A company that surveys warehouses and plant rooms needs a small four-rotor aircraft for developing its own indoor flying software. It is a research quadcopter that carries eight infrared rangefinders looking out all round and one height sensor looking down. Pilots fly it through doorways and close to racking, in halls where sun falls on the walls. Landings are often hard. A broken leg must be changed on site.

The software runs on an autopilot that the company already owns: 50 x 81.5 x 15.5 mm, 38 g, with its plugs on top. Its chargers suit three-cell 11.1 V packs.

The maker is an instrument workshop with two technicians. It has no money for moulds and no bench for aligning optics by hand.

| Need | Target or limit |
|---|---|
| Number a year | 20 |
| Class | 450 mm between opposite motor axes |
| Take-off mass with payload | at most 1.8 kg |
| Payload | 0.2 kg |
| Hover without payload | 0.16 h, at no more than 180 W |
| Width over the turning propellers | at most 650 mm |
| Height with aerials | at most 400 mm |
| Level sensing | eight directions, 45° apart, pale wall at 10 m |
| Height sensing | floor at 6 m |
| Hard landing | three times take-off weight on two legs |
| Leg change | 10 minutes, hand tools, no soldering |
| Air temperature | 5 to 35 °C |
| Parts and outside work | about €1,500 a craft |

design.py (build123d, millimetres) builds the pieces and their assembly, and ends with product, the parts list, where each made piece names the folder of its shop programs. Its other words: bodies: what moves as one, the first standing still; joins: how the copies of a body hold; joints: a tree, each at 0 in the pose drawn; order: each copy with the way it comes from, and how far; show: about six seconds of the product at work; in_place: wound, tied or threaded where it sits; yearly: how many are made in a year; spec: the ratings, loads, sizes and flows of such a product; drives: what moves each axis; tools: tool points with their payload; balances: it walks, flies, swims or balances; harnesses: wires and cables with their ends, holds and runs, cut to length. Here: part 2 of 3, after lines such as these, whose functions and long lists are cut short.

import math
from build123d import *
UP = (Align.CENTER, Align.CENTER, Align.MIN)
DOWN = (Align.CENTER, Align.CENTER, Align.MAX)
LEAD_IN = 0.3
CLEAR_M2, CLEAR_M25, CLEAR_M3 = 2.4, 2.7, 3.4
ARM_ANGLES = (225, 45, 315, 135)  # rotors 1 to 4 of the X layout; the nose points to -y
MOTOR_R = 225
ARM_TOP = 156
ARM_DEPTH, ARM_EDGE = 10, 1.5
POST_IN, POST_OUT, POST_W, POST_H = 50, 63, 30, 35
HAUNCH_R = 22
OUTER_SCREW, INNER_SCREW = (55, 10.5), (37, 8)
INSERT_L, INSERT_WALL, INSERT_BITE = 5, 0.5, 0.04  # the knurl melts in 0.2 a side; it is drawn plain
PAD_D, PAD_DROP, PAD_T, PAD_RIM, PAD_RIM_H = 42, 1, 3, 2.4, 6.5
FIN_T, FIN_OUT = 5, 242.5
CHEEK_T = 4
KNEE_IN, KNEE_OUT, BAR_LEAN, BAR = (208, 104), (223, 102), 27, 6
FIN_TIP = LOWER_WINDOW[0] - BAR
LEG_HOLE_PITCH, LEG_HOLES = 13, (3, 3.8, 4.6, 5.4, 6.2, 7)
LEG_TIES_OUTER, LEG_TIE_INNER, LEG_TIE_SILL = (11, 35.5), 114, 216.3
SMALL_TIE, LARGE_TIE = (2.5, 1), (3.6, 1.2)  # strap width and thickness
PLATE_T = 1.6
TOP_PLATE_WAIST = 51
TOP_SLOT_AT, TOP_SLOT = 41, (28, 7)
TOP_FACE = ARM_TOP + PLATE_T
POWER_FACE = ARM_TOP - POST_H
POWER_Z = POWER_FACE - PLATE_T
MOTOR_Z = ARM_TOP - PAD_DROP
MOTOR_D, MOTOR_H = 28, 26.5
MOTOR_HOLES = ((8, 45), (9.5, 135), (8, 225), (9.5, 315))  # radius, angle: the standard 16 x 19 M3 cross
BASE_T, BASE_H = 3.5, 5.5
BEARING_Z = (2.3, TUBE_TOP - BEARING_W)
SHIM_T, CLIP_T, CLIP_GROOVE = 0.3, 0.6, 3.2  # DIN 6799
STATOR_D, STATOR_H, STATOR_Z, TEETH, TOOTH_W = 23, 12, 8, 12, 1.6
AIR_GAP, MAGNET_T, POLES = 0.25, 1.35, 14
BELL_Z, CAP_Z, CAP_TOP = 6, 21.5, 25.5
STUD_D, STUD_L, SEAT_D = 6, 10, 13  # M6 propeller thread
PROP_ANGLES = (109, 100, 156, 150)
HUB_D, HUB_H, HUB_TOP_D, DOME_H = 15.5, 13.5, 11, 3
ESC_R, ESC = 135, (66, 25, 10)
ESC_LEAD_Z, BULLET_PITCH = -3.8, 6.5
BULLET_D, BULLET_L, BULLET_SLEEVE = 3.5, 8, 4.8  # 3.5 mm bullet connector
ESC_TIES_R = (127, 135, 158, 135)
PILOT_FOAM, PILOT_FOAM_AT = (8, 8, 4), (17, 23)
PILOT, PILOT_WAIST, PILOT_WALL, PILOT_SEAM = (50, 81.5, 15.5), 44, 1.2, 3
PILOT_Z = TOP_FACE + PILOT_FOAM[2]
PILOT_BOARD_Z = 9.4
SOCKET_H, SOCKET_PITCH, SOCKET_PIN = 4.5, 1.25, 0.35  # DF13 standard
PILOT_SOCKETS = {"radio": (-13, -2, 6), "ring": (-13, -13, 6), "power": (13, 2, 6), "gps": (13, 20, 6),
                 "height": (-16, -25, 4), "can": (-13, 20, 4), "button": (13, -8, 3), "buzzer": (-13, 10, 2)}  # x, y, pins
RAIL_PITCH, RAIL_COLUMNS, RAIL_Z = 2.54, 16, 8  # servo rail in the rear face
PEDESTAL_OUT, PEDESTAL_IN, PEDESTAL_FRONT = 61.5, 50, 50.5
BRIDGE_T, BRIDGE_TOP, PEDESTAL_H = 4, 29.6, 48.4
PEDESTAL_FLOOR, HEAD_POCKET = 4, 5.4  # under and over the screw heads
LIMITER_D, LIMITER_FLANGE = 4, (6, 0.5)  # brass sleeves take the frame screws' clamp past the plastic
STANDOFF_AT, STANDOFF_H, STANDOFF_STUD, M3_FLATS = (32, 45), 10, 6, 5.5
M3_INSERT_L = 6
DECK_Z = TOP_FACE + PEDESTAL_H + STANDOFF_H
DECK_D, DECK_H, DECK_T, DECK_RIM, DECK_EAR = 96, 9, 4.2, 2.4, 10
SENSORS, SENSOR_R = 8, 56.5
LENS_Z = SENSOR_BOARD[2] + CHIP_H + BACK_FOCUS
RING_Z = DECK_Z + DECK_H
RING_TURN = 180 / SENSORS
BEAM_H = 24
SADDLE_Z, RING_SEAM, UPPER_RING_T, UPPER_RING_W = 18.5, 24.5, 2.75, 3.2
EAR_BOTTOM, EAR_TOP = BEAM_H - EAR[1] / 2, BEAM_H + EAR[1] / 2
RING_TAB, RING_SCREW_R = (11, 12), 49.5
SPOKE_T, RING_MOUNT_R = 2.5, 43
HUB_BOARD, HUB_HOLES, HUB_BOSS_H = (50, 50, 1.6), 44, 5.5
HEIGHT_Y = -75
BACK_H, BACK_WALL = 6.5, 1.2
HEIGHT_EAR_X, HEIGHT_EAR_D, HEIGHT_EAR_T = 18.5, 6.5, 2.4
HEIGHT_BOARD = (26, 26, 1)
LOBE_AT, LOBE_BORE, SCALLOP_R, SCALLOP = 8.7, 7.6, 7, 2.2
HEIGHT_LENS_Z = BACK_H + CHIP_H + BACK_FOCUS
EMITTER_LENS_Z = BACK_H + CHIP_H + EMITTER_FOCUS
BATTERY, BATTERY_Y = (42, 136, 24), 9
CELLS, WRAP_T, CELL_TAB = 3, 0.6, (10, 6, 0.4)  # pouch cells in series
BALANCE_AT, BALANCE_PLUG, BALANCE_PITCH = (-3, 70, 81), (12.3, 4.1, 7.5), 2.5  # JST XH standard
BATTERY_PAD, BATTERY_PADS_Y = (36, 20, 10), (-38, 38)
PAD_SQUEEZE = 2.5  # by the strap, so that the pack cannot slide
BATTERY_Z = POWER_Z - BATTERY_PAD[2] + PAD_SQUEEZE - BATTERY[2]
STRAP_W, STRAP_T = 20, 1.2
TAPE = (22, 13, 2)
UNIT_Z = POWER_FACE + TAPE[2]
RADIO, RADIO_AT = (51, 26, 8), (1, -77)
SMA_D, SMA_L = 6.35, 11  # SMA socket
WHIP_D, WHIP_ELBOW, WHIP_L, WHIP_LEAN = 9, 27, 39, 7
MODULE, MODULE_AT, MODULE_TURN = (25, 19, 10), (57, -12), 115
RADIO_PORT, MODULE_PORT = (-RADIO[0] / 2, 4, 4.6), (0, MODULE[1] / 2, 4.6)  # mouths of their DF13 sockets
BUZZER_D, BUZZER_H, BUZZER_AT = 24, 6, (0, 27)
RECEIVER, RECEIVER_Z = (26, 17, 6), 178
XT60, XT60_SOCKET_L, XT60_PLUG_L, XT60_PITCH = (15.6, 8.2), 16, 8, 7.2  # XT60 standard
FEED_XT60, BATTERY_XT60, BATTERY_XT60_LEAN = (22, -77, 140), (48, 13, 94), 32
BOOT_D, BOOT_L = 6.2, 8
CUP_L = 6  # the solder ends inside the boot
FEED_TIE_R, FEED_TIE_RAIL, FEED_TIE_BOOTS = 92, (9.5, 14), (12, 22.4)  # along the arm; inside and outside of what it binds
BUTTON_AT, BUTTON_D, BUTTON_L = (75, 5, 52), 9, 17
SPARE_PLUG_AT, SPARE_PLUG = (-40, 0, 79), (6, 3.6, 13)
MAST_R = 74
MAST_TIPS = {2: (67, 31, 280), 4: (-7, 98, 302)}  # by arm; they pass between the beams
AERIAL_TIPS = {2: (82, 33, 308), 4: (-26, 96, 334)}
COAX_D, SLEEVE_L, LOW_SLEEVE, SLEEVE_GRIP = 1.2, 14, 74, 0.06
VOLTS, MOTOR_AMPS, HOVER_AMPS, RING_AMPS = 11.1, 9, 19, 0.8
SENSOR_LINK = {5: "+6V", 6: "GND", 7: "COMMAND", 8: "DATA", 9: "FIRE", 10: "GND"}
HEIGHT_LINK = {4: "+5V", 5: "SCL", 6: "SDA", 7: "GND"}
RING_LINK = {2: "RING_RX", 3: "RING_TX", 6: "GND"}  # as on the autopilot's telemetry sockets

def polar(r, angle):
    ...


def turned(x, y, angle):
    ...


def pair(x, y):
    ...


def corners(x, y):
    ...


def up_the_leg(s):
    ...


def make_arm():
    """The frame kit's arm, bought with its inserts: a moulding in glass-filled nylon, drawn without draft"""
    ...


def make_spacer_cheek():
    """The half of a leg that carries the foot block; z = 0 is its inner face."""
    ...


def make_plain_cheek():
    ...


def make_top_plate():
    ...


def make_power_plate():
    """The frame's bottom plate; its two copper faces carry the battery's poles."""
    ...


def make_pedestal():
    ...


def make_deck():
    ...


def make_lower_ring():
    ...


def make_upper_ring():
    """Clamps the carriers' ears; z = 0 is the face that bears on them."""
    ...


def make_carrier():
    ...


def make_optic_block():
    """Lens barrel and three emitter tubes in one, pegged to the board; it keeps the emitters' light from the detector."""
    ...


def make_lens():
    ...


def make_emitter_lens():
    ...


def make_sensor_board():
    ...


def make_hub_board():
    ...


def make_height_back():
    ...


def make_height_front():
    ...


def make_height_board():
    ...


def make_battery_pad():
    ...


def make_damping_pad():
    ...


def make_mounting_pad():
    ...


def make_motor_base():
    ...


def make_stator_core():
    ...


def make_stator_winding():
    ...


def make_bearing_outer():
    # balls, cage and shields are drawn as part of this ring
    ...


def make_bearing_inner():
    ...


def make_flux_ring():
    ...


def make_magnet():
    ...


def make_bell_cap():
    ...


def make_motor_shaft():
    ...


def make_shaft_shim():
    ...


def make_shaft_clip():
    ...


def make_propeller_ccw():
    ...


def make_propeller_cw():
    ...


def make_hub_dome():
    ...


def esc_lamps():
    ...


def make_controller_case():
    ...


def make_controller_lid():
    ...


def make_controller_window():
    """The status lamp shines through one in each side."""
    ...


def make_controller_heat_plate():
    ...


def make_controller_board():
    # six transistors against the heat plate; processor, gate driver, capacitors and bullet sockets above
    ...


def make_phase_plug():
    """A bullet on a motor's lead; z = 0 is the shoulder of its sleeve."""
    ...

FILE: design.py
def pilot_outline(inset=0):
    width, length, _ = PILOT
    with BuildSketch() as outline:
        RectangleRounded(width - 2 * inset, length - 2 * inset, 5 - inset)
        with PolarLocations(PILOT_WAIST / 2 - inset + 3, 2):
            Trapezoid(length - 32 + inset, 6, 45, rotation=90, mode=Mode.SUBTRACT)
    return outline.sketch


def socket_size(pins):
    return (pins - 1) * SOCKET_PITCH + 4.2, 4.4


def rail_size():
    return RAIL_COLUMNS * RAIL_PITCH + 0.4, 3 * RAIL_PITCH + 0.4


def make_autopilot_base():
    with BuildPart() as base:
        extrude(pilot_outline(), amount=PILOT_SEAM)
        chamfer(base.edges().group_by(Axis.Z)[0], 0.6)
        extrude(Pos(Z=PILOT_WALL) * pilot_outline(PILOT_WALL), amount=PILOT_SEAM, mode=Mode.SUBTRACT)
        with Locations(corners(19, 27)):
            Cylinder(2, PILOT_BOARD_Z, align=UP)
    return base.part


def make_autopilot_cover():
    _, length, high = PILOT
    with BuildPart() as cover:
        extrude(Pos(Z=PILOT_SEAM) * pilot_outline(), amount=high - PILOT_SEAM)
        chamfer(cover.edges().group_by(Axis.Z)[-1], 1)
        extrude(pilot_outline(PILOT_WALL), amount=high - PILOT_WALL, mode=Mode.SUBTRACT)
        for x, y, pins in PILOT_SOCKETS.values():
            with Locations((x, y, high)):
                Box(*socket_size(pins), PILOT_WALL, align=DOWN, mode=Mode.SUBTRACT)
        with Locations((0, -28, high)):
            Hole(3, PILOT_WALL)  # status lamp
        with Locations((0, -length / 2, PILOT_BOARD_Z + 2.4)):
            Box(12.5, 4, 2.4, mode=Mode.SUBTRACT)  # microSD slot
        with Locations((0, length / 2, RAIL_Z)):
            Box(rail_size()[0], 6, rail_size()[1], mode=Mode.SUBTRACT)
    return cover.part


def make_autopilot_board():
    # flight and failsafe processors, gyroscopes, compass, barometer, card holder and servo rail
    length, top = PILOT[1], PILOT[2] - SOCKET_H
    with BuildPart() as board:
        extrude(Pos(Z=PILOT_BOARD_Z) * pilot_outline(PILOT_WALL + 0.3), amount=top - PILOT_BOARD_Z)
        split(bisect_by=Plane.XZ.offset(7 - length / 2))
        for x, y, size in ((0, -8, 14), (0, 18, 7), (-12, 6, 4), (0, 6, 4), (12, 6, 3), (10, -24, 5)):
            with Locations((x, y, PILOT_BOARD_Z)):
                Box(size, size, 1.4, align=DOWN)
        for x, y, pins in PILOT_SOCKETS.values():
            with Locations((x, y, top)), GridLocations(SOCKET_PITCH, 0, pins, 1):
                Box(SOCKET_PIN, SOCKET_PIN, SOCKET_H - 0.6, align=UP)
        with Locations((0, 8 - length / 2, top)):
            Box(11, 15, 1.4, align=UP)
        with Locations((0, length / 2 - 7.5, RAIL_Z)):
            Box(rail_size()[0], 2.5, rail_size()[1])
    return board.part


def socket(pins):
    length, width = socket_size(pins)
    with BuildPart() as housing:
        Box(length, width, SOCKET_H, align=DOWN)
        Box(length - 1, width - 1, SOCKET_H - 1, align=DOWN, mode=Mode.SUBTRACT)
        with GridLocations(SOCKET_PITCH, 0, pins, 1):
            Box(SOCKET_PIN, SOCKET_PIN, SOCKET_H, align=DOWN, mode=Mode.SUBTRACT)
    return housing.part


def make_battery():
    """The pack's shrunk sleeve; the leads leave its +y end."""
    with BuildPart() as pack:
        Box(*BATTERY, align=UP)
        fillet(pack.edges(), 2.5)
        offset(amount=-WRAP_T, mode=Mode.SUBTRACT)
        with Locations((0, BATTERY[1] / 2, BATTERY[2] / 2)):
            Box(6, 4 * WRAP_T, 1, mode=Mode.SUBTRACT)
    return pack.part


def make_battery_cells():
    width, length, high = (size - 2 * WRAP_T for size in BATTERY)
    pouch = (width, length - CELL_TAB[1], high / CELLS)
    with BuildPart() as cell:
        with Locations((0, -CELL_TAB[1] / 2)):
            Box(*pouch)
        fillet(cell.edges(), 2)
        with Locations((0, pouch[1] / 2)), GridLocations(width / 2, 0, 2, 1):
            Box(*CELL_TAB)
    with BuildPart() as stack:
        with Locations([(0, 0, WRAP_T + (k + 0.5) * pouch[2]) for k in range(CELLS)]):
            add(cell.part)
    return stack.part


def make_balance_plug():
    width, thick, length = BALANCE_PLUG
    with BuildPart() as plug:
        Box(*BALANCE_PLUG, align=UP)
        with Locations((0, thick / 2)), GridLocations(CELLS * BALANCE_PITCH, 0, 2, 1):
            Box(1, 1.6, length, align=UP)  # keys
        with Locations((0, 0, length)), GridLocations(BALANCE_PITCH, 0, CELLS + 1, 1):
            Box(1.2, 1.2, length - 2, align=DOWN, mode=Mode.SUBTRACT)
    return plug.part


def make_battery_strap():
    """z = 0 is the battery's underside; the free end hangs in a bight under it."""
    width, high = BATTERY[0], POWER_FACE - BATTERY_Z
    side = width / 2 + STRAP_T / 2
    with BuildPart() as strap:
        with BuildSketch(Plane.XZ):
            with BuildLine():
                Spline((side - 0.5, BATTERY[2] + 3), (side + 4, 16), (side + 1.5, -2), (8, -7), (-11, -6.5), (-side + 3, -2.5), (-side + 5, 1))
            trace(line_width=STRAP_T)
            with Locations((0, high / 2)):
                RectangleRounded(width + 2 * STRAP_T, high + 2 * STRAP_T, STRAP_T)
                Rectangle(width, high, mode=Mode.SUBTRACT)
        extrude(amount=STRAP_W / 2, both=True)
    return strap.part


def unit_case(size, wall=0.8):
    """A thin sleeve, open at its +x end."""
    length, width, high = size
    with BuildPart() as case:
        Box(*size, align=UP)
        fillet(case.edges().filter_by(Axis.X), 1.5)
        with Locations((wall, 0, wall)):
            Box(length, width - 2 * wall, high - 2 * wall, align=UP, mode=Mode.SUBTRACT)
    return case.part


def unit_board(size, chips, wall=0.8):
    """The board in such a sleeve, with its chips (x, length, width, height) and the end piece that closes it."""
    length, width, high = size
    with BuildPart() as board:
        with Locations((0, 0, wall + 0.6)):
            Box(length - 2 * wall, width - 2 * wall, 1, align=UP)
        for x, *chip in chips:
            with Locations((x, 0, wall + 1.6)):
                Box(*chip, align=UP)
        with Locations((length / 2 - wall, 0, wall)):
            Box(2 * wall, width - 2 * wall, high - 2 * wall, align=UP)
    return board.part


def unit_port(mouth, out):
    with BuildPart() as port:
        with Locations(Plane(mouth, x_dir=Vector(0, 0, 1).cross(Vector(out)), z_dir=out)):
            Box(*socket_size(6), SOCKET_H, align=DOWN)
    return port.part


def make_radio_case():
    with BuildPart() as case:
        add(unit_case(RADIO))
        add(unit_port(RADIO_PORT, (-1, 0, 0)), mode=Mode.SUBTRACT)
    return case.part


def make_radio_board():
    with BuildPart() as board:
        add(unit_board(RADIO, [(8, 18, 16, 2.5), (-12, 5, 5, 1)]))
        add(unit_port(RADIO_PORT, (-1, 0, 0)))
        with Locations(Plane.YZ.offset(RADIO[0] / 2)), Locations((0, RADIO[2] / 2)):
            Cylinder(SMA_D / 2, SMA_L, align=UP)
    return board.part


def make_radio_aerial():
    """An elbow whip: x along the socket, the origin at the mouth of its nut."""
    with BuildPart() as aerial:
        with Locations(Plane.YZ):
            Cylinder(WHIP_D / 2, WHIP_ELBOW - 8, align=UP)
            Cylinder(WHIP_D / 2 - 0.8, WHIP_ELBOW, align=UP)
            Cylinder(SMA_D / 2, 5, align=UP, mode=Mode.SUBTRACT)
        with Locations(Location((WHIP_ELBOW, 0, 0), (0, -WHIP_LEAN, 0))), Locations((0, 0, WHIP_D / 2)):
            Cone(WHIP_D / 2 - 0.8, WHIP_D / 2, WHIP_L + WHIP_D / 2, align=DOWN)
        fillet(aerial.edges().filter_by(GeomType.CIRCLE).sort_by(Axis.Z)[0], 2)
    return aerial.part


def make_module_sleeve():
    with BuildPart() as sleeve:
        add(unit_case(MODULE))
        add(unit_port(MODULE_PORT, (0, 1, 0)), mode=Mode.SUBTRACT)
    return sleeve.part


def make_module_board():
    with BuildPart() as board:
        add(unit_board(MODULE, [(-6, 6, 6, 4.5), (1, 4, 5, 1.5), (7, 3, 6.4, 1)]))  # coil, converter, shunt
        add(unit_port(MODULE_PORT, (0, 1, 0)))
    return board.part


def make_receiver_case():
    return unit_case(RECEIVER)


def make_receiver_board():
    return unit_board(RECEIVER, [(-5, 7, 7, 1.2), (5, 4, 4, 1)])


def make_buzzer():
    with BuildPart() as buzzer:
        Cylinder(BUZZER_D / 2, BUZZER_H, align=UP)
        fillet(buzzer.edges().group_by(Axis.Z)[-1], 1)
        with Locations((0, 0, BUZZER_H)):
            Hole(2, BUZZER_H / 2)
    return buzzer.part


def make_safety_button():
    """It hangs by its sleeved end, at z = 0, with the lit button downward."""
    with BuildPart() as button:
        with BuildSketch(Plane.XZ) as section:
            Polygon((0, 0), (0, -BUTTON_L), (2, -BUTTON_L), (2, 1.5 - BUTTON_L), (BUTTON_D / 2, 1.5 - BUTTON_L), (BUTTON_D / 2, -9),
                    (3, -5), (1.8, 0), align=None)
            fillet(section.vertices().group_by(Axis.X)[-1], 2)
        revolve(axis=Axis.Z)
    return button.part


def xt60_section(inset=0):
    with BuildSketch() as section:
        Rectangle(XT60[0] - 2 * inset, XT60[1] - 2 * inset)
        chamfer(section.vertices().group_by(Axis.X)[-1], 2.4 - inset / 2)  # the key, on the minus side
    return section.sketch


def make_xt60_socket():
    # the shroud with the pins, on the load's side; the contacts are not drawn
    with BuildPart() as shroud:
        extrude(xt60_section(), amount=XT60_SOCKET_L)
        extrude(Pos(Z=XT60_SOCKET_L) * xt60_section(0.8), amount=-XT60_PLUG_L, mode=Mode.SUBTRACT)
    return shroud.part


def make_xt60_plug():
    with BuildPart() as plug:
        extrude(xt60_section(), amount=XT60_PLUG_L)
        chamfer(plug.edges().group_by(Axis.Z)[0], LEAD_IN)
        extrude(xt60_section(0.8), amount=0.5 - XT60_PLUG_L)
        with Locations([(-1, y, z) for _, y in pair(0, XT60[1] / 2) for z in (2, 4, 6)]):
            Box(9, 0.8, 1, mode=Mode.SUBTRACT)  # finger grooves
    return plug.part


def make_solder_boot():
    # heat-shrink, solder cup and wire end as one solid
    with BuildPart() as boot:
        Cone(BOOT_D / 2, BOOT_D / 2 - 0.4, BOOT_L, align=UP)
    return boot.part


def make_spare_plug():
    with BuildPart() as plug:
        Box(*SPARE_PLUG, align=UP)
        chamfer(plug.edges().filter_by(Axis.Z).group_by(Axis.Y)[0], 0.8)
        with Locations((0, 0, SPARE_PLUG[2])), GridLocations(2.5, 0, 2, 1):
            Box(1.4, 1.4, 6, align=DOWN, mode=Mode.SUBTRACT)
    return plug.part


# ---- Ties and fasteners (bought)


def cable_tie(length, width, strap):
    """Drawn tight round a bar of length x width along z; the head is at the +x, +y corner."""
    w, t = strap
    with BuildPart() as tie:
        with BuildSketch():
            RectangleRounded(length + 2 * t, width + 2 * t, 1.5 * t)
            Rectangle(length, width, mode=Mode.SUBTRACT)
        extrude(amount=w / 2, both=True)
        with BuildSketch(Plane.YZ.offset(length / 2 - t / 2)):
            with Locations((width / 2 + w / 2 + 1, 0)):
                RectangleRounded(w + 2, w + 2, 1)
        extrude(amount=4)
        with Locations((length / 2 + 4, width / 2 + w / 2 + 1)):
            Box(3, t, w)
    return tie.part


def make_leg_tie():
    return cable_tie(BAR, FIN_T + 2 * CHEEK_T, SMALL_TIE)


def make_controller_tie():
    return cable_tie(ARM_DEPTH + ESC[2], ESC[1], LARGE_TIE)


def make_feed_tie():
    """Hangs the XT60 pair of the plate's feed by its boots from a rail of the arm; x is out from the arm's middle, y = 0 its top."""
    w, t = SMALL_TIE
    (rail_in, rail_out), (boots_in, boots_out) = FEED_TIE_RAIL, FEED_TIE_BOOTS
    bottom = FEED_XT60[2] - ARM_TOP - (XT60_PITCH + BOOT_D) / 2
    with BuildPart() as tie:
        with BuildSketch():
            with BuildSketch(mode=Mode.PRIVATE) as bound:
                Polygon((rail_in, 0), (rail_in, -ARM_DEPTH), (boots_in, bottom), (boots_out, bottom), (boots_out, -ARM_DEPTH), (rail_out, 0), align=None)
                fillet(bound.vertices().sort_by(Axis.X)[2:], BOOT_D / 2)
            offset(bound.sketch, t, mode=Mode.ADD)
            add(bound.sketch, mode=Mode.SUBTRACT)
        extrude(amount=w / 2, both=True)
        with BuildSketch(Plane.XZ.offset(ARM_DEPTH + BOOT_D / 2)):
            with Locations((boots_out + w / 2 + 1, 0)):
                RectangleRounded(w + 2, w + 2, 1)
        extrude(amount=4)
    return tie.part


def mast_plane(arm):
    """At the foot of a tie's upright tail, z along the tail, in the arm's coordinates."""
    foot = Vector(MAST_R, -POST_W / 2 - 2.5, -1)
    x, y, z = MAST_TIPS[arm]
    way = Vector(*turned(x, y, -ARM_ANGLES[arm - 1]), z - ARM_TOP) - foot
    return Plane(foot, x_dir=Vector(0, 1, 0).cross(way), z_dir=way), way.length


def mast(arm):
    """A tie round a rear arm, its tail left standing to carry an aerial."""
    w, t = SMALL_TIE
    depth = ARM_DEPTH + HAUNCH_R - math.sqrt(HAUNCH_R ** 2 - (POST_OUT + HAUNCH_R - MAST_R + w / 2) ** 2)
    plane, length = mast_plane(arm)
    with BuildPart() as tie:
        with BuildSketch(Plane.YZ.offset(MAST_R)):
            with Locations((0, -depth / 2)):
                RectangleRounded(POST_W + 2 * t, depth + 2 * t, 1.5 * t)
                Rectangle(POST_W, depth, mode=Mode.SUBTRACT)
        extrude(amount=w / 2, both=True)
        with Locations(plane.origin):
            Box(w + 2, 4.5, 4)
        with Locations(plane):
            Box(w, t, length, align=UP)
    return tie.part


def make_left_mast():
    return mast(2)


def make_right_mast():
    return mast(4)


def make_mast_sleeve():
    """Heat-shrink round the tail and the aerial that lies on it."""
    w, t = SMALL_TIE
    with BuildPart() as sleeve:
        with BuildSketch():
            RectangleRounded(w + 1, t + 1, 0.6)
            with Locations((0, -(t + COAX_D) / 2 - 0.1)):
                Circle(COAX_D / 2 + 0.7)
                Circle(COAX_D / 2 + 0.15, mode=Mode.SUBTRACT)
            Rectangle(w - SLEEVE_GRIP, t - SLEEVE_GRIP, mode=Mode.SUBTRACT)
        extrude(amount=SLEEVE_L / 2, both=True)
    return sleeve.part


def screw(d, length, head_d, head_h, crown, key=0):
    """The head stands on z = 0; key is its hexagon socket, and without one it has a cross recess."""
    with BuildPart() as part:
        Cylinder(head_d / 2, head_h, align=UP)
        fillet(part.edges().group_by(Axis.Z)[-1], crown)
        Cylinder(d / 2, length, align=DOWN)
        chamfer(part.edges().group_by(Axis.Z)[0], 0.12 * d)
        with BuildSketch(Plane.XY.offset(head_h)):
            if key:
                RegularPolygon(key / 2, 6, major_radius=False)
            else:
                Rectangle(d, d / 4)
                Rectangle(d / 4, d)
        extrude(amount=-0.55 * head_h, mode=Mode.SUBTRACT)
    return part.part


def lock_nut(d, flats, high, overall):
    with BuildPart() as part:
        Cylinder(flats * 0.58, high, align=UP)
        chamfer(part.edges().filter_by(GeomType.CIRCLE), 0.07 * flats)
        with BuildSketch():
            RegularPolygon(flats / 2, 6, major_radius=False)
        extrude(amount=high, mode=Mode.INTERSECT)
        with Locations((0, 0, high)):
            Cone(0.47 * flats, 0.4 * flats, overall - high, align=UP)
        Hole(d / 2)
    return part.part


def insert(d, length):
    with BuildPart() as part:
        Cylinder(d / 2 + INSERT_WALL, length, align=DOWN)
        Hole(d / 2)
    return part.part


def make_limiter():
    with BuildPart() as sleeve:
        Cylinder(LIMITER_D / 2, PEDESTAL_FLOOR, align=UP)
        chamfer(sleeve.edges().group_by(Axis.Z)[0], 0.15)
        with Locations((0, 0, PEDESTAL_FLOOR)):
            Cylinder(LIMITER_FLANGE[0] / 2, LIMITER_FLANGE[1], align=UP)
        Hole(CLEAR_M25 / 2)
    return sleeve.part


def make_standoff():
    with BuildPart() as standoff:
        with BuildSketch():
            RegularPolygon(M3_FLATS / 2, 6, major_radius=False)
        extrude(amount=STANDOFF_H)
        Cylinder(1.5, STANDOFF_STUD, align=DOWN)
        chamfer(standoff.edges().group_by(Axis.Z)[0], LEAD_IN)
        with Locations((0, 0, STANDOFF_H)):
            Hole(1.5, STANDOFF_STUD + 1)
    return standoff.part


# ---- Places

ARMS = [Pos(Z=ARM_TOP) * Rot(Z=angle) for angle in ARM_ANGLES]
MOTORS = [arm * Pos(MOTOR_R, 0, -PAD_DROP) for arm in ARMS]
PROPS = [Pos(*polar(MOTOR_R, a), MOTOR_Z + MOTOR_H) * Rot(Z=b) for a, b in zip(ARM_ANGLES, PROP_ANGLES)]
LEGS = [Rot(Z=angle) * Rot(X=90) for angle in ARM_ANGLES]
LEG_TIES = [Pos(KNEE_OUT) * Rot(Z=-BAR_LEAN) * Pos(-BAR / 2, s) * Rot(X=-90) for s in LEG_TIES_OUTER] + [
    Pos(KNEE_IN[0] + BAR / 2, LEG_TIE_INNER) * Rot(Z=180) * Rot(X=-90), Pos(LEG_TIE_SILL, FIN_TIP + BAR / 2) * Rot(Z=90) * Rot(X=-90)]
FOOT_SCREW = Pos(*up_the_leg(LEG_HOLE_PITCH))
ESCS = [arm * Pos(ESC_R, 0, -ARM_DEPTH) for arm in ARMS]
FLIP = Rot(X=180)
TOP_SEATS = [arm * Pos(x, y) for arm in ARMS for x, y in pair(*OUTER_SCREW) + pair(*INNER_SCREW)]
BOTTOM_SEATS = [arm * Pos(x, y, -POST_H) * FLIP for arm in ARMS for x, y in pair(*OUTER_SCREW)]
PEDESTAL_SEATS = [seat for seat in TOP_SEATS if abs(seat.position.X) > TOP_SLOT_AT]
PLATE_SEATS = [seat for seat in TOP_SEATS if abs(seat.position.X) < TOP_SLOT_AT]
STANDOFFS = [Pos(x, y, TOP_FACE + PEDESTAL_H) for x, y in corners(*STANDOFF_AT)]
AUTOPILOT = Pos(Z=PILOT_Z)
RING = Pos(Z=RING_Z) * Rot(Z=RING_TURN)
RING_MOUNTS = [RING * Rot(Z=45 + 90 * k) * Pos(RING_MOUNT_R, 0) for k in range(4)]
HUB = RING * Pos(Z=HUB_BOSS_H)
BEAM_ANGLES = [270 - 360 / SENSORS * k for k in range(SENSORS)]  # sensor 1 looks forward, the others follow clockwise
BEAMS = [Location(Plane((*polar(SENSOR_R, a), RING_Z + BEAM_H), x_dir=(*polar(1, a + 90), 0), z_dir=(*polar(1, a), 0))) for a in BEAM_ANGLES]
HEIGHT = Pos(0, HEIGHT_Y, POWER_Z) * Rot(Y=180)
PACK = Pos(0, BATTERY_Y, BATTERY_Z)
BALANCE = Pos(BALANCE_AT) * Rot(X=110) * Rot(Z=40)
TELEMETRY = Pos(*RADIO_AT, UNIT_Z)
WHIP = TELEMETRY * Pos(RADIO[0] / 2 + SMA_L - 5, 0, RADIO[2] / 2)
POWER_MODULE = Pos(*MODULE_AT, UNIT_Z) * Rot(Z=MODULE_TURN)
SOUNDER = Pos(*BUZZER_AT, UNIT_Z)
RC = Rot(Z=45) * Pos(PEDESTAL_OUT + TAPE[2], 1, RECEIVER_Z) * Rot(Y=90) * Rot(Z=90)
FEED_PAIR = Pos(FEED_XT60) * Rot(Y=90) * Rot(Z=180)
BATTERY_PAIR = Pos(BATTERY_XT60) * Rot(Y=180 - BATTERY_XT60_LEAN) * Rot(Z=180)
SLEEVES = [ARMS[arm - 1] * Location(mast_plane(arm)[0]) * Pos(Z=mast_plane(arm)[1] - below)
           for arm, below in ((2, LOW_SLEEVE), (2, SLEEVE_L / 2), (4, SLEEVE_L / 2))]


def boots(place):
    return [place * Pos(x, 0, XT60_SOCKET_L + XT60_PLUG_L) for x in (-XT60_PITCH / 2, XT60_PITCH / 2)]


def socket_boots(place):
    return [place * Pos(x, 0) * FLIP for x in (-XT60_PITCH / 2, XT60_PITCH / 2)]


def pilot_sockets(pins):
    return [AUTOPILOT * Pos(x, y, PILOT[2]) for x, y, n in PILOT_SOCKETS.values() if n == pins]


def each(places, piece, shift=Pos()):
    return [place * shift * piece for place in places]


if __name__ == "__main__":
    arm, shaft, dome, lens, boot, sleeve = make_arm(), make_motor_shaft(), make_hub_dome(), make_lens(), make_solder_boot(), make_mast_sleeve()
    m3_insert = insert(3, M3_INSERT_L)
    leg_side = FIN_T / 2 + CHEEK_T
    assembly = Compound(children=[
        Pos(Z=POWER_Z) * make_power_plate(),  # Power plate-1
        Pos(Z=ARM_TOP) * make_top_plate(),  # Top plate-1
        *each(ARMS[0::2], arm),  # Front arm
        *each(ARMS[1::2], arm),  # Rear arm
        *each(TOP_SEATS + BOTTOM_SEATS, insert(2.5, INSERT_L)),  # Arm insert
        *each(PLATE_SEATS + BOTTOM_SEATS, screw(2.5, 6, 4.7, 1.4, 1.2, 1.5), Pos(Z=PLATE_T)),  # Frame screw
        *each(LEGS, make_spacer_cheek(), Pos(Z=-FIN_T / 2)),  # Spacer cheek
        *each(LEGS, make_plain_cheek(), Pos(Z=FIN_T / 2)),  # Plain cheek
        *each(LEGS, screw(3, 20, 5.6, 2.4, 1.3), FOOT_SCREW * FLIP * Pos(Z=leg_side)),  # Foot screw
        *each(LEGS, lock_nut(3, M3_FLATS, 2.4, 4), FOOT_SCREW * Pos(Z=leg_side)),  # Foot nut
        *each([leg * tie for leg in LEGS for tie in LEG_TIES], make_leg_tie()),  # Leg tie
        *each(MOTORS, make_motor_base()),  # Motor base
        *each(MOTORS, make_stator_core()),  # Stator core
        *each(MOTORS, make_stator_winding()),  # Stator winding
        *each([motor * Pos(Z=z) for motor in MOTORS for z in BEARING_Z], make_bearing_outer()),  # Bearing outer ring
        *each([motor * Pos(Z=z) for motor in MOTORS for z in BEARING_Z], make_bearing_inner()),  # Bearing inner ring
        *each(MOTORS[:2], shaft),  # Right-hand shaft
        *each(MOTORS[2:], shaft),  # Left-hand shaft
        *each(MOTORS, make_bell_cap()),  # Bell cap
        *each(MOTORS, make_flux_ring(), Pos(Z=BELL_Z)),  # Flux ring
        *each([motor * Rot(Z=360 / POLES * k) for motor in MOTORS for k in range(POLES)], make_magnet(), Pos(Z=STATOR_Z)),  # Magnet
        *each(MOTORS, make_shaft_shim(), Pos(Z=BEARING_Z[0] - SHIM_T)),  # Shaft shim
        *each(MOTORS, make_shaft_clip(), Pos(Z=BEARING_Z[0] - SHIM_T - CLIP_T)),  # Shaft clip
        *each([motor * Pos(*polar(*hole), -PAD_T) for motor in MOTORS for hole in MOTOR_HOLES], screw(3, 6, 5.5, 3, 0.3, 2.5), FLIP),  # Motor screw
        *each(PROPS[:2], make_propeller_ccw()),  # Anticlockwise propeller
        *each(PROPS[2:], make_propeller_cw()),  # Clockwise propeller
        *each(PROPS[:2], dome, Pos(Z=HUB_H)),  # Silver hub dome
        *each(PROPS[2:], dome, Pos(Z=HUB_H)),  # Black hub dome
        *each(ESCS, make_controller_case()),  # Controller case
        *each(ESCS, make_controller_lid()),  # Controller lid
        *each(ESCS, make_controller_board()),  # Controller board
        *each(ESCS, make_controller_heat_plate()),  # Controller heat plate
        *each([esc * Pos(at) for esc in ESCS for at in esc_lamps()], make_controller_window()),  # Controller window
        *each([esc * Pos(ESC[0] / 2, k * BULLET_PITCH, ESC_LEAD_Z) for esc in ESCS for k in (-1, 0, 1)], make_phase_plug(), Rot(Y=90)),  # Phase plug
        *each([place * Pos(r, 0, -ARM_DEPTH) for place, r in zip(ARMS, ESC_TIES_R)], make_controller_tie(), Rot(Y=90)),  # Controller tie
        *each([Pos(x, y, TOP_FACE) for x, y in corners(*PILOT_FOAM_AT)], make_damping_pad()),  # Damping pad
        AUTOPILOT * make_autopilot_base(),  # Autopilot base-1
        AUTOPILOT * make_autopilot_cover(),  # Autopilot cover-1
        AUTOPILOT * make_autopilot_board(),  # Autopilot board-1
        *each(pilot_sockets(6), socket(6)),  # Six-pin socket
        *each(pilot_sockets(4), socket(4)),  # Four-pin socket
        *each(pilot_sockets(3), socket(3)),  # Three-pin socket
        *each(pilot_sockets(2), socket(2)),  # Two-pin socket
        Pos(Z=TOP_FACE) * make_pedestal(),  # Pedestal-1
        *each(PEDESTAL_SEATS, make_limiter(), Pos(Z=PLATE_T)),  # Pedestal sleeve
        *each(PEDESTAL_SEATS, screw(2.5, 10, 4.5, 2.5, 0.25, 2), Pos(Z=PLATE_T + PEDESTAL_FLOOR + LIMITER_FLANGE[1])),  # Pedestal screw
        *each(STANDOFFS, m3_insert),  # Post insert
        *each(STANDOFFS, make_standoff()),  # Spacer
        Pos(Z=DECK_Z) * make_deck(),  # Deck-1
        *each(RING_MOUNTS, m3_insert),  # Deck insert
        *each(STANDOFFS, screw(3, 10, 5.6, 2.4, 1.3), Pos(Z=STANDOFF_H + DECK_T)),  # Deck screw
        RING * make_lower_ring(),  # Lower ring-1
        *each(RING_MOUNTS, screw(3, 16, 5.6, 2.4, 1.3), Pos(Z=SPOKE_T)),  # Ring screw
        HUB * make_hub_board(),  # Hub board-1
        *each([HUB * Pos(s, s, HUB_BOARD[2]) for s in (-HUB_HOLES / 2, HUB_HOLES / 2)], screw(2.2, 6.5, 4.2, 1.8, 0.8)),  # Hub screw
        *each(BEAMS, make_carrier()),  # Carrier
        *each(BEAMS, make_sensor_board()),  # Sensor board
        *each(BEAMS, make_optic_block()),  # Optic block
        *each(BEAMS, lens, Pos(Z=LENS_Z)),  # Lens
        RING * Pos(Z=EAR_TOP) * make_upper_ring(),  # Upper ring-1
        *each([RING * Pos(*polar(RING_SCREW_R, 90 * k), EAR_TOP + UPPER_RING_T) for k in range(4)], screw(2.2, 9.5, 4.2, 1.8, 0.8)),  # Upper ring screw
        HEIGHT * make_height_back(),  # Height sensor back-1
        HEIGHT * Pos(Z=BACK_H - HEIGHT_BOARD[2]) * make_height_board(),  # Height sensor board-1
        HEIGHT * make_height_front(),  # Height sensor front-1
        HEIGHT * Pos(Z=HEIGHT_LENS_Z) * lens,  # Lens-9
        *each([HEIGHT * Pos(x, y, EMITTER_LENS_Z) for x, y in corners(LOBE_AT, LOBE_AT)], make_emitter_lens()),  # Emitter lens
        *each([Pos(x, HEIGHT_Y, POWER_FACE) for x in (-HEIGHT_EAR_X, HEIGHT_EAR_X)], screw(2.5, 8, 4.7, 1.4, 1.2, 1.5)),  # Height sensor screw
        *each([HEIGHT * Pos(x, 0, HEIGHT_EAR_T) for x in (HEIGHT_EAR_X, -HEIGHT_EAR_X)], lock_nut(2.5, 5, 2, 2.75), Rot(Z=30)),  # Height sensor nut
        *each([TELEMETRY, POWER_MODULE, SOUNDER, RC], make_mounting_pad(), Pos(Z=-TAPE[2])),  # Mounting pad
        TELEMETRY * make_radio_case(),  # Radio case-1
        TELEMETRY * make_radio_board(),  # Radio board-1
        WHIP * make_radio_aerial(),  # Radio aerial-1
        POWER_MODULE * make_module_sleeve(),  # Power module sleeve-1
        POWER_MODULE * make_module_board(),  # Power module board-1
        SOUNDER * make_buzzer(),  # Buzzer-1
        RC * make_receiver_case(),  # Receiver case-1
        RC * make_receiver_board(),  # Receiver board-1
        ARMS[1] * make_left_mast(),  # Left mast tie-1
        ARMS[3] * make_right_mast(),  # Right mast tie-1
        *each(SLEEVES[:2], sleeve),  # Red sleeve
        SLEEVES[2] * sleeve,  # Violet sleeve-1
        *each([PACK * Pos(0, y, BATTERY[2] - PAD_SQUEEZE) for y in BATTERY_PADS_Y], make_battery_pad()),  # Battery pad
        PACK * make_battery(),  # Battery-1
        PACK * make_battery_cells(),  # Battery cells-1
        BALANCE * make_balance_plug(),  # Balance plug-1
        Pos(Z=BATTERY_Z) * make_battery_strap(),  # Battery strap-1
        *each([FEED_PAIR, BATTERY_PAIR], make_xt60_socket()),  # XT60 socket
        *each([FEED_PAIR, BATTERY_PAIR], make_xt60_plug(), Pos(Z=XT60_SOCKET_L)),  # XT60 plug
        *each(boots(FEED_PAIR) + socket_boots(FEED_PAIR)[1:] + socket_boots(BATTERY_PAIR), boot),  # Black boot
        socket_boots(FEED_PAIR)[0] * boot,  # Red boot-1
        *each(boots(BATTERY_PAIR), boot),  # Blue boot
        ARMS[2] * Location(Plane((FEED_TIE_R, 0, 0), x_dir=(0, -1, 0), z_dir=(-1, 0, 0))) * make_feed_tie(),  # Feed tie-1
        Pos(BUTTON_AT) * make_safety_button(),  # Safety button-1
        Pos(SPARE_PLUG_AT) * make_spare_plug(),  # Spare plug-1
    ])


# ---- Wiring
# 11.1 V: battery (115 A) > XT60 > power module > XT60 > power plate; 16 A in hover, 19 A with payload, 57 A for seconds.
#   Power plate J1 to J4 > speed controllers 1 to 4 (20 A each) > three phases to motors 1 to 4 (9 A rated, 13 A peak).
#   Power plate J6, fused 2 A > hub J10 (0.8 A at most). J7, fused 2 A > spare lead.
# 6 V, 2 A: the hub's converter > the hub's own logic, and J1 to J8 > the ring's sensors (0.1 A each).
# 5 V, 2 A: power module > autopilot > height sensor (0.33 A), telemetry radio, receiver, buzzer.
# Signals: the autopilot's outputs 1 to 4 > speed controllers; hub > serial ribbon; height sensor > I2C ribbon; receiver > S.BUS.
# The pack has no protection board: the autopilot watches its voltage and current through the power module, and lands.
# As usual on such craft, the motors' supply has no fuse.
# The motors have no brakes or encoders. The safety button blocks all four outputs; the battery's XT60 isolates the craft.

ROTORS, BEAM_NUMBERS = range(1, 5), range(1, SENSORS + 1)
SPIN = {1: 1, 2: 1, 3: -1, 4: -1}  # 1 is anticlockwise from above


def spot(place, x, y, z):
    return list((place * Pos(x, y, z)).position)


def heading(place, x, y, z):
    return list(Vector(spot(place, x, y, z)) - place.position)


def end(on, by, place, at, out, row, **more):
    return {"on": on, "by": by, "at": spot(place, *at), "out": heading(place, *out), "row": heading(place, *row), **more}


def pilot_end(name):
    x, y, pins = PILOT_SOCKETS[name]
    return end("Autopilot board-1", f"DF13 {pins}", AUTOPILOT, (x, y, PILOT[2]), (0, 0, 1), (1, 0, 0), keyed="the socket's name on the cover")


def rail_end(column):
    x = (column - (RAIL_COLUMNS + 1) / 2) * RAIL_PITCH
    return end("Autopilot board-1", "Dupont 3", AUTOPILOT, (x, PILOT[1] / 2, RAIL_Z), (0, 1, 0), (0, 0, 1), keyed="the output's number on the cover")


def plate_end(reference):
    return {"board": "Power plate-1", "ref": reference, "out": [0, 0, 1]}

def socket_cups(n, place):
    return end(f"XT60 socket-{n}", "solder", place, (0, 0, -CUP_L), (0, 0, -1), (1, 0, 0), pitch=XT60_PITCH)


def plug_cups(n, place):
    return end(f"XT60 plug-{n}", "solder", place, (0, 0, XT60_SOCKET_L + XT60_PLUG_L + CUP_L), (0, 0, 1), (1, 0, 0), pitch=XT60_PITCH)


def module_leads(side):
    return end("Power module board-1", "lead", POWER_MODULE, (side * MODULE[0] / 2, 0, MODULE[2] / 2), (side, 0, 0), (0, 1, 0), pitch=5)


def supply(size, amps, plus="VBAT"):
    return [[plus, "a.1", "b.1", f"{size} red", amps], ["GND", "a.2", "b.2", f"{size} black", amps]]


def signals(size, amps, *wires):
    return [[net, f"a.{k}", f"b.{pin}", f"{size} {colour}", amps] for k, (net, pin, colour) in enumerate(wires, 1)]


def lead(name, after, a, b, way, style=None, holds=None, **conductors):
    """A harness with two ends; way: free lengths, points and holds between them."""
    return {"name": name, "after": after, "ends": {"a": a, "b": b}, "holds": holds or {},
            "runs": [{"via": ["a", *way, "b"], **(style or {})}], **conductors}


def tape(on, at, along, **more):
    return {"by": "tape", "on": on, "at": list(at), "along": list(along), **more}


def tied(to, at, along):
    return {"tie": to, "at": list(at), "along": list(along)}


def covered(harness, cover, first, last):
    """The same lead, with a cover from one end or hold to another."""
    via = harness["runs"][0]["via"]
    start, stop = via.index(first), via.index(last)
    runs = [{"via": via[:start + 1]}, {"via": via[start:stop + 1], "cover": cover}, {"via": via[stop:]}]
    return {**harness, "runs": [run for run in runs if len(run["via"]) > 1]}


def ribbon(cores, amps):
    return [{"kind": "ribbon 6-way 1.0 pitch", "from": "a", "to": "b", "cores": [[net, str(a), str(b), "grey", amps] for net, a, b in cores]}]


def rotor_harnesses(n):
    arm, esc, controller, half = ARMS[n - 1], ESCS[n - 1], f"Controller board-{n}", ESC[0] / 2
    plug = rail_end(6 + n)
    x = 2 * plug["at"][0]
    sockets = (1, 2, 3) if SPIN[n] > 0 else (1, 3, 2)  # two phases are crossed on the clockwise rotors
    return [
        lead(f"Motor {n} phases", f"@arm {n}",
             end(f"Motor base-{n}", "lead", MOTORS[n - 1], (-MOTOR_D / 2, 0, 3), (-1, 0, 0), (0, 1, 0), pitch=2.1),
             end(f"Phase plug-{3 * n - 1}", "solder", esc, (half + BULLET_L, 0, ESC_LEAD_Z), (1, 0, 0), (0, 1, 0), pitch=BULLET_PITCH),
             [41, spot(arm, 200, 4, 2), spot(arm, 193, 5, -4), spot(arm, 189, 3, -12)],
             wires=[[f"{phase}{n}", f"a.{k}", f"b.{sockets[k - 1]}", "AWG20 silicone black", MOTOR_AMPS] for k, phase in enumerate("UVW", 1)]),
        lead(f"Controller {n} supply", f"Frame screw-{12 + 2 * n}",
             end(controller, "lead", esc, (-half, -2, -5.5), (-1, 0, 0), (0, 1, 0), pitch=3.2), plate_end(f"J{n}"),
             [75, spot(arm, 80, -1, -22), spot(arm, 57, 0, -24), spot(arm, 43, 0, -25)], wires=supply("AWG16 silicone", MOTOR_AMPS)),
        lead(f"Controller {n} signal", "Autopilot board-1",
             end(controller, "lead", esc, (-half, 6, -3), (-1, 0, 0), (0, 1, 0), pitch=1.1), plug,
             [150 if n % 2 else 132, spot(arm, 76, 3, -16), spot(arm, 57, 0, -16.5), spot(arm, 36, 0, -15), [x, 22, 139 + 2 * n],
              "plate", 39, [x, 66, 158]],
             {"cover": "twisted"}, {"plate": tape("Top plate-1", (x, TOP_PLATE_WAIST - 3.5, ARM_TOP - 1.5), (0, 1, 0))},
             wires=signals("AWG26", 0.02, (f"PWM{n}", 1, "orange"), ("GND", 3, "brown")))]


def sensor_ribbon(n):
    return lead(f"Sensor {n} ribbon", "Upper ring screw-1",
                {"board": "Hub board-1", "ref": f"J{n}", "keyed": "the nearest sensor"}, {"board": f"Sensor board-{n}", "ref": "J1"},
                [62, spot(BEAMS[n - 1], 0, 5, -30), spot(BEAMS[n - 1], 0, 23, -13)],
                cables=ribbon([(f"{net}{n}>{net}" if net in ("DATA", "FIRE") else net, k, pin)
                               for k, (pin, net) in enumerate(SENSOR_LINK.items(), 1)], 0.1))


def sleeve_hold(copy, place):
    return {"by": copy, "at": spot(place, 0, -(SMALL_TIE[1] + COAX_D) / 2 - 0.1, 0), "along": heading(place, 0, 0, 1)}


def aerial(name, arm, side, way, holds):
    tip = Vector(AERIAL_TIPS[arm])
    return lead(name, "Violet sleeve-1", end("Receiver board-1", "lead", RC, (side * RECEIVER[0] / 2, 4, 3), (side, 0, 0), (0, 1, 0)),
                {"by": "open", "at": list(tip), "out": list((Vector(MAST_TIPS[arm]) - tip).normalized())}, way, holds=holds,
                cables=[{"kind": "coax", "d": COAX_D, "from": "a", "to": "b", "amps": 0.01}])


HARNESSES = [
    *[harness for n in ROTORS for harness in rotor_harnesses(n)],
    *[sensor_ribbon(n) for n in BEAM_NUMBERS],
    covered(lead("Battery lead", "XT60 plug-2",
                 end("Battery-1", "lead", PACK, (-12, BATTERY[1] / 2, 12), (0, 1, 0), (1, 0, 0), pitch=5), plug_cups(2, BATTERY_PAIR),
                 [107, [-15, 92, 90], [-10, 82, 73], [19, 55, 63], "wrap", 15, "wrap end", 39, [68, 26, 52]],
                 holds={"wrap": {"at": [43, 42, 58], "along": [12, -7, -4]}, "wrap end": {"at": [55, 34, 54], "along": [12, -8, -4]}},
                 wires=supply("AWG12 silicone", HOVER_AMPS)), "red tape", "wrap", "wrap end"),
    lead("Balance lead", "Battery-1", end("Battery-1", "lead", PACK, (11, BATTERY[1] / 2, 6), (0, 1, 0), (1, 0, 0), pitch=BALANCE_PITCH),
         end("Balance plug-1", "lead", BALANCE, (0, 0, 0), (0, 0, -1), (1, 0, 0), pitch=BALANCE_PITCH), [36, [7, 85, 87]],
         wires=signals("AWG24", 0.2, ("GND", 1, "black"), ("CELL1", 2, "red"), ("CELL2", 3, "red"), ("VBAT", 4, "red"))),
    # sleeved where it passes the slot; the tie round the plate's wing takes the pull on the battery's plug
    covered(lead("Power module input", "XT60 socket-2", socket_cups(2, BATTERY_PAIR), module_leads(1),
                 [33, [41, 14, 108], [42, 15, 119], "wing", 9], holds={"wing": tied("Power plate-1", (48, 7.4, 127), (0.47, -1, 0.25))},
                 wires=supply("AWG14 silicone", HOVER_AMPS)), "sleeve", "a", "wing"),
    lead("Power module output", "XT60 plug-1", module_leads(-1), plug_cups(1, FEED_PAIR),
         [74, [69, -40, 126], [71, -58, 126], [66, -72, 132]], wires=supply("AWG14 silicone", HOVER_AMPS)),
    lead("Plate feed", "XT60 socket-1", socket_cups(1, FEED_PAIR), plate_end("J5"),
         [75, [4, -72, 137], [-2, -54, 136], [0, -34, 136]], wires=supply("AWG14 silicone", HOVER_AMPS)),
    lead("Ring supply", "Hub screw-1", plate_end("J6"), {"board": "Hub board-1", "ref": "J10"},
         [0, [-12, -38, 136], [4, -55, 146], [24, -56, 157], "post", 0, [39, -55, 185], [47, -49, 203], [49, -38, 215], [48, -21, 228], [36, -14, 240], [20, -5, 250]],
         {"dressed": True}, {"post": tied("Pedestal-1", (28.5, -52, 167), (0, 0, 1))}, wires=supply("AWG24 silicone", RING_AMPS, "VRING")),
    lead("Spare lead", "Spare plug-1", plate_end("J7"),
         end("Spare plug-1", "lead", Pos(SPARE_PLUG_AT), (0, 0, 0), (0, 0, -1), (1, 0, 0), pitch=2.5),
         [135, [-36, 0, 129], [-42, 0, 120], [-60, 0, 99], [-73, 0, 73], [-62, 0, 60], [-46, 0, 66]], wires=supply("AWG22 silicone", 1, "VSPARE")),
    lead("Autopilot supply", "Autopilot board-1",
         end("Power module board-1", "DF13 6", POWER_MODULE, MODULE_PORT, (0, 1, 0), (1, 0, 0)), pilot_end("power"),
         [100, [39, -8, 138], [41, 3, 157], [35, 3, 182], [20, 2, 189]],
         wires=signals("AWG28", 0.6, ("+5V", 1, "red"), ("+5V", 2, "red"), ("CURRENT", 3, "black"), ("VOLTAGE", 4, "black"),
                       ("GND", 5, "black"), ("GND", 6, "black"))),
    # pin for pin between two standard six-pin telemetry sockets
    lead("Radio lead", "Autopilot board-1",
         end("Radio board-1", "DF13 6", TELEMETRY, RADIO_PORT, (-1, 0, 0), (0, 1, 0)), pilot_end("radio"),
         [33, [-32, -68, 127], "plate", 140, [-17, -30, 142], [-26, -8, 147], [-41, -3, 157], [-35, -2, 182], [-20, -2, 189]],
         holds={"plate": tape("Power plate-1", (-20, -52, POWER_FACE + 1.3), (0.5, 1, 0))},
         wires=signals("AWG28", 0.1, ("+5V", 1, "red"), ("RADIO_RX", 2, "white"), ("RADIO_TX", 3, "white"),
                       ("RADIO_RTS", 4, "white"), ("RADIO_CTS", 5, "white"), ("GND", 6, "black"))),
    lead("Buzzer lead", "Autopilot board-1",
         end("Buzzer-1", "lead", SOUNDER * Rot(Z=45), (-BUZZER_D / 2, 0, 3), (-1, 0, 0), (0, 1, 0), pitch=1), pilot_end("buzzer"),
         [115, [-28, 9, 135], [-41, 7, 157], [-35, 9, 182], [-20, 10, 188]], wires=signals("AWG28", 0.05, ("TONE", 1, "red"), ("GND", 2, "black"))),
    # the button, like the spare and balance plugs, hangs free on its wires
    lead("Safety button lead", "Safety button-1",
         end("Safety button-1", "lead", Pos(BUTTON_AT), (0, 0, 0), (0, 0, 1), (1, 0, 0), pitch=0.9), pilot_end("button"),
         [108, [73, 14, 70], [60, 21, 82], [46, 21, 88], [34, 14, 101], [39, 3, 112], [39, 3, 121], "plate",
          110, [25, 0, 132], [41, -8, 157], [35, -8, 182], [20, -8, 188]],
         holds={"plate": tape("Power plate-1", (31, 3, POWER_FACE + 1.2), (-1, 0, 0))},
         wires=signals("AWG28", 0.02, ("+3V3", 1, "red"), ("LAMP", 2, "black"), ("SAFETY", 3, "black"))),
    lead("Receiver lead", "Receiver board-1",
         end("Receiver board-1", "lead", RC, (RECEIVER[0] / 2, -4, 3), (1, 0, 0), (0, 1, 0), pitch=1.1), rail_end(RAIL_COLUMNS),
         [32, [27, 66, 171]], {"cover": "bonded"}, wires=signals("AWG26", 0.1, ("SBUS", 1, "white"), ("+5V", 2, "red"), ("GND", 3, "black"))),
    lead("Height sensor ribbon", "Pedestal screw-1", pilot_end("height"), {"board": "Height sensor board-1", "ref": "J1"},
         [125, [-17, -32, 184], [-20, -43, 177], [-21, -52, 172], [-10, -78, 152], [-2, -97, 126], [0, -98, 118]],
         cables=ribbon([(net, k, pin) for k, (pin, net) in enumerate(HEIGHT_LINK.items(), 1)], 0.33)),
    # its spare length is wound round a post and the two front spacers; three pieces of tape hold it
    lead("Ring ribbon", "Hub screw-1", pilot_end("ring"), {"board": "Hub board-1", "ref": "J9"},
         [0, [-13, -13, 197], [-23, -13, 197], "post", 0, [-50, -40, 197], [-37, -53, 196], [-20, -52, 195], [-21, -43, 196], [-39, -27, 202],
          [-51, -40, 206], [-38, -53, 208], [-22, -51, 210], [-24, -38, 210], [-43, -38, 214], [-43, -51.2, 216.5], "ear", 0, "spacer", 0,
          [39, -48, 211], [36, -38, 211], [18, -47, 211], [18, -47, 230], [10, -24, 246]], {"dressed": True},
         {"post": tape("Pedestal-1", (-44.6, -34.3, 197), (-1, -1, 0), row=[0, 0, -1]),
          "ear": tape("Deck-1", (-30, -52, 216.5), (1, 0, 0), row=[0, 0, -1]),
          "spacer": tape("Spacer-2", (31, -48.8, 211), (1, 0, -0.05), row=[0, 0, -1])},
         cables=ribbon([(net, pin, pin) for pin, net in RING_LINK.items()], 0.02)),
    aerial("Left aerial", 2, -1, [34, [65, 31, 186], "low", 67, "top", 39],
           {"low": sleeve_hold("Red sleeve-1", SLEEVES[0]), "top": sleeve_hold("Red sleeve-2", SLEEVES[1])}),
    aerial("Right aerial", 4, 1, [41, [26, 60, 182], "bridge", 150, [-22, 60, 186], [-28, 78, 210], "top", 45],
           {"bridge": tape("Pedestal-1", (0, PEDESTAL_FRONT + COAX_D / 2, 182), (-1, 0, 0)), "top": sleeve_hold("Violet sleeve-1", SLEEVES[2])}),
]


# ---- Product


def named(piece, first, last=None):
    return [f"{piece}-{n}" for n in range(first, (last or first) + 1)]


def share(piece, n, count=1):
    """The copies of a piece that belong to arm n."""
    return named(piece, (n - 1) * count + 1, n * count)


def handed(n, anticlockwise, clockwise):
    return f"{anticlockwise}-{n}" if n < 3 else f"{clockwise}-{n - 2}"


def arm_copy(n):
    return f"{'Front' if n % 2 else 'Rear'} arm-{(n + 1) // 2}"


def stator(n):
    return [f"Motor base-{n}", f"Stator core-{n}", f"Stator winding-{n}", *share("Bearing outer ring", n, 2)]


def bell(n):
    return [handed(n, "Right-hand shaft", "Left-hand shaft"), f"Bell cap-{n}", f"Flux ring-{n}", f"Shaft shim-{n}", f"Shaft clip-{n}",
            *share("Magnet", n, POLES), *share("Bearing inner ring", n, 2)]


def propeller(n):
    return [handed(n, "Anticlockwise propeller", "Clockwise propeller"), handed(n, "Silver hub dome", "Black hub dome")]


def made(folder, material, finish):
    return {"folder": folder, "material": material, "finish": finish}


def bought(name, material, finish, grams, **more):
    return {"bought": name, "material": material, "finish": finish, "grams": grams, **more}


def thread(male, d, pitch, z0, z1, at=(0, 0), **more):
    return {"male": male, "d": d, "pitch": pitch, "from": [*at, z0], "to": [*at, z1], **more}


def put(copies, way=(0, 0, 1), travel=30):
    return {"put": [copies] if isinstance(copies, str) else copies, "from": list(way), "travel": travel}


def arm_steps(n):
    across = (*polar(1, ARM_ANGLES[n - 1] + 90), 0)
    back = [-v for v in across]
    return {"group": f"arm {n}", "steps": [
        {"put": [arm_copy(n), *share("Arm insert", n, 4), *share("Arm insert", n + 8, 2)]},
        put(stator(n) + bell(n)),
        put(share("Motor screw", n, 4), BELOW, 60),
        put(f"Spacer cheek-{n}", across),
        put(f"Plain cheek-{n}", back),
        put(f"Foot screw-{n}", across),
        put(f"Foot nut-{n}", back),
        {"put": share("Leg tie", n, 4), "in_place": "tied"},
        put([f"Controller {part}-{n}" for part in ("case", "lid", "board", "heat plate")] + share("Controller window", n, 2), BELOW),
        {"put": [f"Controller tie-{n}"], "in_place": "tied"},
        # the bullets come soldered to the motor's leads
        put(share("Phase plug", n, 3), (*polar(1, ARM_ANGLES[n - 1]), 0), BULLET_L + 2)]}


def sensor_steps(n):
    out = (*polar(1, BEAM_ANGLES[n - 1]), 0)
    return {"group": f"sensor {n}", "steps": [
        {"put": [f"Sensor board-{n}"]}, put(f"Optic block-{n}", out), put(f"Lens-{n}", out), put(f"Carrier-{n}", out)]}


BELOW = (0, 0, -1)
HEIGHT_LENSES = ["Lens-9", *named("Emitter lens", 1, 4)]
KIT_ARM = "F450 frame kit arm, glass-filled nylon, with six M2.5 brass inserts"
MOTOR = "brushless outrunner motor 2312, 960 KV, 11.1 V 15 A, M6 shaft"
CONTROLLER = "brushless speed controller 20 A, 11.1 to 14.8 V"
FLIGHT_CONTROLLER = "autopilot Pixhawk 1, 5 V 1.5 W"
TELEMETRY_RADIO = "telemetry radio 433 MHz, 5 V 0.5 W, with elbow aerial"
MODULE_UNIT = "power module 60 A with current sensor and 5 V 2 A converter"
RECEIVER_UNIT = "radio control receiver 2.4 GHz, S.BUS, 5 V 0.3 W"
LIPO = "lithium polymer battery pack 3S 11.1 V 3300 mAh 35C"
XT60_PAIR = "XT60 connector pair 60 A with heat-shrink boots"
CCW_PROPELLER, CW_PROPELLER = (f"self-tightening propeller 9450, 240 x 127, {hand}" for hand in ("anticlockwise", "clockwise"))

product = {
    "name": "Research quadcopter with sensor ring",
    "yearly": 20,
    "balances": True,  # it flies
    "pieces": {
        "Power plate": made("power_plate", "FR4", "black plastic"),
        "Top plate": made("top_plate", "FR4", "black plastic"),
        "Spacer cheek": made("spacer_cheek", "PETG", "#f8dc28 plastic"),
        "Plain cheek": made("plain_cheek", "PETG", "#f8dc28 plastic"),
        "Pedestal": made("pedestal", "PETG", "#f8dc28 plastic"),
        "Deck": made("deck", "PETG", "#f8dc28 plastic"),
        "Lower ring": made("lower_ring", "PA12", "black plastic"),
        "Upper ring": made("upper_ring", "PA12", "black plastic"),
        "Carrier": made("carrier", "PA12", "#e6dc3c plastic"),
        "Optic block": made("optic_block", "resin", "black plastic"),
        "Sensor board": made("sensor_board", "FR4", "black plastic"),
        "Hub board": made("hub_board", "FR4", "black plastic"),
        "Height sensor back": made("height_back", "PA12", "#f6c21e plastic"),
        "Height sensor front": made("height_front", "resin", "black plastic"),
        "Height sensor board": made("height_board", "FR4", "black plastic"),
        "Battery pad": made("battery_pad", "foam", "black foam"),
        "Damping pad": made("damping_pad", "foam", "black foam"),
        "Mounting pad": made("mounting_pad", "foam", "black foam"),
        "Front arm": bought(KIT_ARM, "PA6-GF30", "#a92f3c plastic", 62),
        "Rear arm": bought(KIT_ARM, "PA6-GF30", "white plastic", 62),
        "Arm insert": bought(KIT_ARM, "brass", "brass", 0.2, threads=[thread(False, 2.5, 0.45, 0, -INSERT_L)]),
        "Lens": bought("singlet lens 12 mm, plano-convex, f 12 mm, N-SF11 glass", "glass", "#262c36 plastic", 1.1),
        "Emitter lens": bought("singlet lens 6 mm, plano-convex, f 10 mm, glass", "glass", "#262c36 plastic", 0.14),
        "Motor base": bought(MOTOR, "aluminium", "black anodised", 6.1, threads=[thread(False, 3, 0.5, 0, BASE_T, polar(*hole)) for hole in MOTOR_HOLES]),
        "Stator core": bought(MOTOR, "silicon steel", "steel", 15),
        "Stator winding": bought(MOTOR, "copper", "copper", 7.6),
        "Bearing outer ring": bought(MOTOR, "bearing steel", "steel", 0.7),
        "Bearing inner ring": bought(MOTOR, "bearing steel", "steel", 0.35),
        "Right-hand shaft": bought(MOTOR, "hardened steel", "steel", 4.7, threads=[thread(True, STUD_D, 1, MOTOR_H, MOTOR_H + STUD_L)]),
        "Left-hand shaft": bought(MOTOR, "hardened steel", "steel", 4.7, threads=[thread(True, STUD_D, 1, MOTOR_H, MOTOR_H + STUD_L, left=True)]),
        "Bell cap": bought(MOTOR, "aluminium", "black anodised", 3.6),
        "Flux ring": bought(MOTOR, "steel", "black paint", 9.3),
        "Magnet": bought(MOTOR, "neodymium alloy", "nickel", 0.5),
        "Shaft shim": bought(MOTOR, "steel", "steel", 0.03),
        "Shaft clip": bought(MOTOR, "spring steel", "blackened steel", 0.1),
        "Anticlockwise propeller": bought(CCW_PROPELLER, "PA6-GF30", "white plastic", 12.5, threads=[thread(False, STUD_D, 1, 0, STUD_L + 2)]),
        "Clockwise propeller": bought(CW_PROPELLER, "PA6-GF30", "white plastic", 12.5, threads=[thread(False, STUD_D, 1, 0, STUD_L + 2, left=True)]),
        "Silver hub dome": bought(CCW_PROPELLER, "aluminium", "aluminium", 0.4),
        "Black hub dome": bought(CW_PROPELLER, "aluminium", "black anodised", 0.4),
        "Controller case": bought(CONTROLLER, "PC", "#26282a plastic", 3),
        "Controller lid": bought(CONTROLLER, "PC", "#26282a plastic", 1.7),
        "Controller board": bought(CONTROLLER, "FR4", "green plastic", 13),
        "Controller heat plate": bought(CONTROLLER, "aluminium", "aluminium", 1.7),
        "Controller window": bought(CONTROLLER, "PC", "#d8dcd8 plastic", 0.03),
        "Phase plug": bought("bullet connector 3.5 mm, male, 30 A, sleeved", "brass", "black plastic", 0.5),
        "Autopilot base": bought(FLIGHT_CONTROLLER, "ABS", "#2c3440 plastic", 6),
        "Autopilot cover": bought(FLIGHT_CONTROLLER, "ABS", "#2c3440 plastic", 8),
        "Autopilot board": bought(FLIGHT_CONTROLLER, "FR4", "green plastic", 22),
        **{f"{pins}-pin socket": bought(FLIGHT_CONTROLLER, "PA6", "#e8e0c8 plastic", 0.25) for pins in ("Six", "Four", "Three", "Two")},
        "Radio case": bought(TELEMETRY_RADIO, "ABS", "#3a3d48 plastic", 3),
        "Radio board": bought(TELEMETRY_RADIO, "FR4", "brass", 9),
        "Radio aerial": bought(TELEMETRY_RADIO, "ABS", "black plastic", 8),
        "Power module sleeve": bought(MODULE_UNIT, "PVC", "#c4c8c6 plastic", 1.5),
        "Power module board": bought(MODULE_UNIT, "FR4", "green plastic", 6),
        "Receiver case": bought(RECEIVER_UNIT, "ABS", "#55585a plastic", 1),
        "Receiver board": bought(RECEIVER_UNIT, "FR4", "green plastic", 3),
        "Buzzer": bought("piezo buzzer 24 mm with leads", "ABS", "black plastic", 3),
        "Safety button": bought("safety push button with LED, sleeved, with leads", "ABS", "black plastic", 2),
        "Battery": bought(LIPO, "PVC", "#1f7fd0 plastic", 15),
        "Battery cells": bought(LIPO, "lithium polymer", "aluminium", 258),
        "Balance plug": bought(LIPO, "pa66", "white plastic", 0.5),
        "Battery strap": bought("hook-and-loop battery strap 20 x 250", "fabric", "#a8182e fabric", 4),
        "XT60 socket": bought(XT60_PAIR, "PA6", "#f2b632 plastic", 3.2),
        "XT60 plug": bought(XT60_PAIR, "PA6", "#f2b632 plastic", 3.6),
        "Black boot": bought(XT60_PAIR, "polyolefin", "black plastic", 0.3),
        "Red boot": bought(XT60_PAIR, "polyolefin", "red plastic", 0.3),
        "Blue boot": bought(XT60_PAIR, "polyolefin", "#2878a8 plastic", 0.3),
        "Spare plug": bought("JST RCY plug, 2 pins", "PA6", "red plastic", 0.4),
        "Leg tie": bought("cable tie 2.5 x 100, nylon, 80 N", "pa66", "black plastic", 0.2, flexible=True),
        "Controller tie": bought("cable tie 3.6 x 140, nylon, 180 N", "pa66", "black plastic", 0.6, flexible=True),
        "Feed tie": bought("cable tie 2.5 x 100, natural nylon, 80 N", "pa66", "white plastic", 0.2, flexible=True),
        "Left mast tie": bought("cable tie 2.5 x 250, nylon, 80 N", "pa66", "black plastic", 0.7, flexible=True),
        "Right mast tie": bought("cable tie 2.5 x 250, nylon, 80 N", "pa66", "black plastic", 0.7, flexible=True),
        "Red sleeve": bought("heat-shrink sleeve 4.8 x 14, red", "polyolefin", "red plastic", 0.1, flexible=True),
        "Violet sleeve": bought("heat-shrink sleeve 4.8 x 14, violet", "polyolefin", "#9a55b0 plastic", 0.1, flexible=True),
        "Spacer": bought("male-female hexagon standoff M3 x 10 + 6, 5.5 across flats, nylon", "pa66", "white plastic", 0.3, threads=[
            thread(True, 3, 0.5, 0, -STANDOFF_STUD), thread(False, 3, 0.5, STANDOFF_H, STANDOFF_H - STANDOFF_STUD)]),
        "Pedestal sleeve": bought("flanged compression limiter 2.7 x 4 x 4, flange 6, knurled brass", "brass", "brass", 0.3),
        "Post insert": {"bought": "INSERT M3x6"},
        "Deck insert": {"bought": "INSERT M3x6"},
        # frame and motor screws go in with threadlocker; it cracks PETG, so pedestal and ring screws have a dry nylon patch
        "Frame screw": {"bought": "ISO7380 M2.5x6", "finish": "blackened steel"},
        "Pedestal screw": {"bought": "ISO4762 M2.5x10", "finish": "blackened steel"},
        "Motor screw": {"bought": "ISO4762 M3x6", "finish": "blackened steel"},
        "Foot screw": {"bought": "ISO7045 M3x20"},
        "Foot nut": {"bought": "ISO10511 M3"},
        "Deck screw": {"bought": "ISO7045 M3x10"},
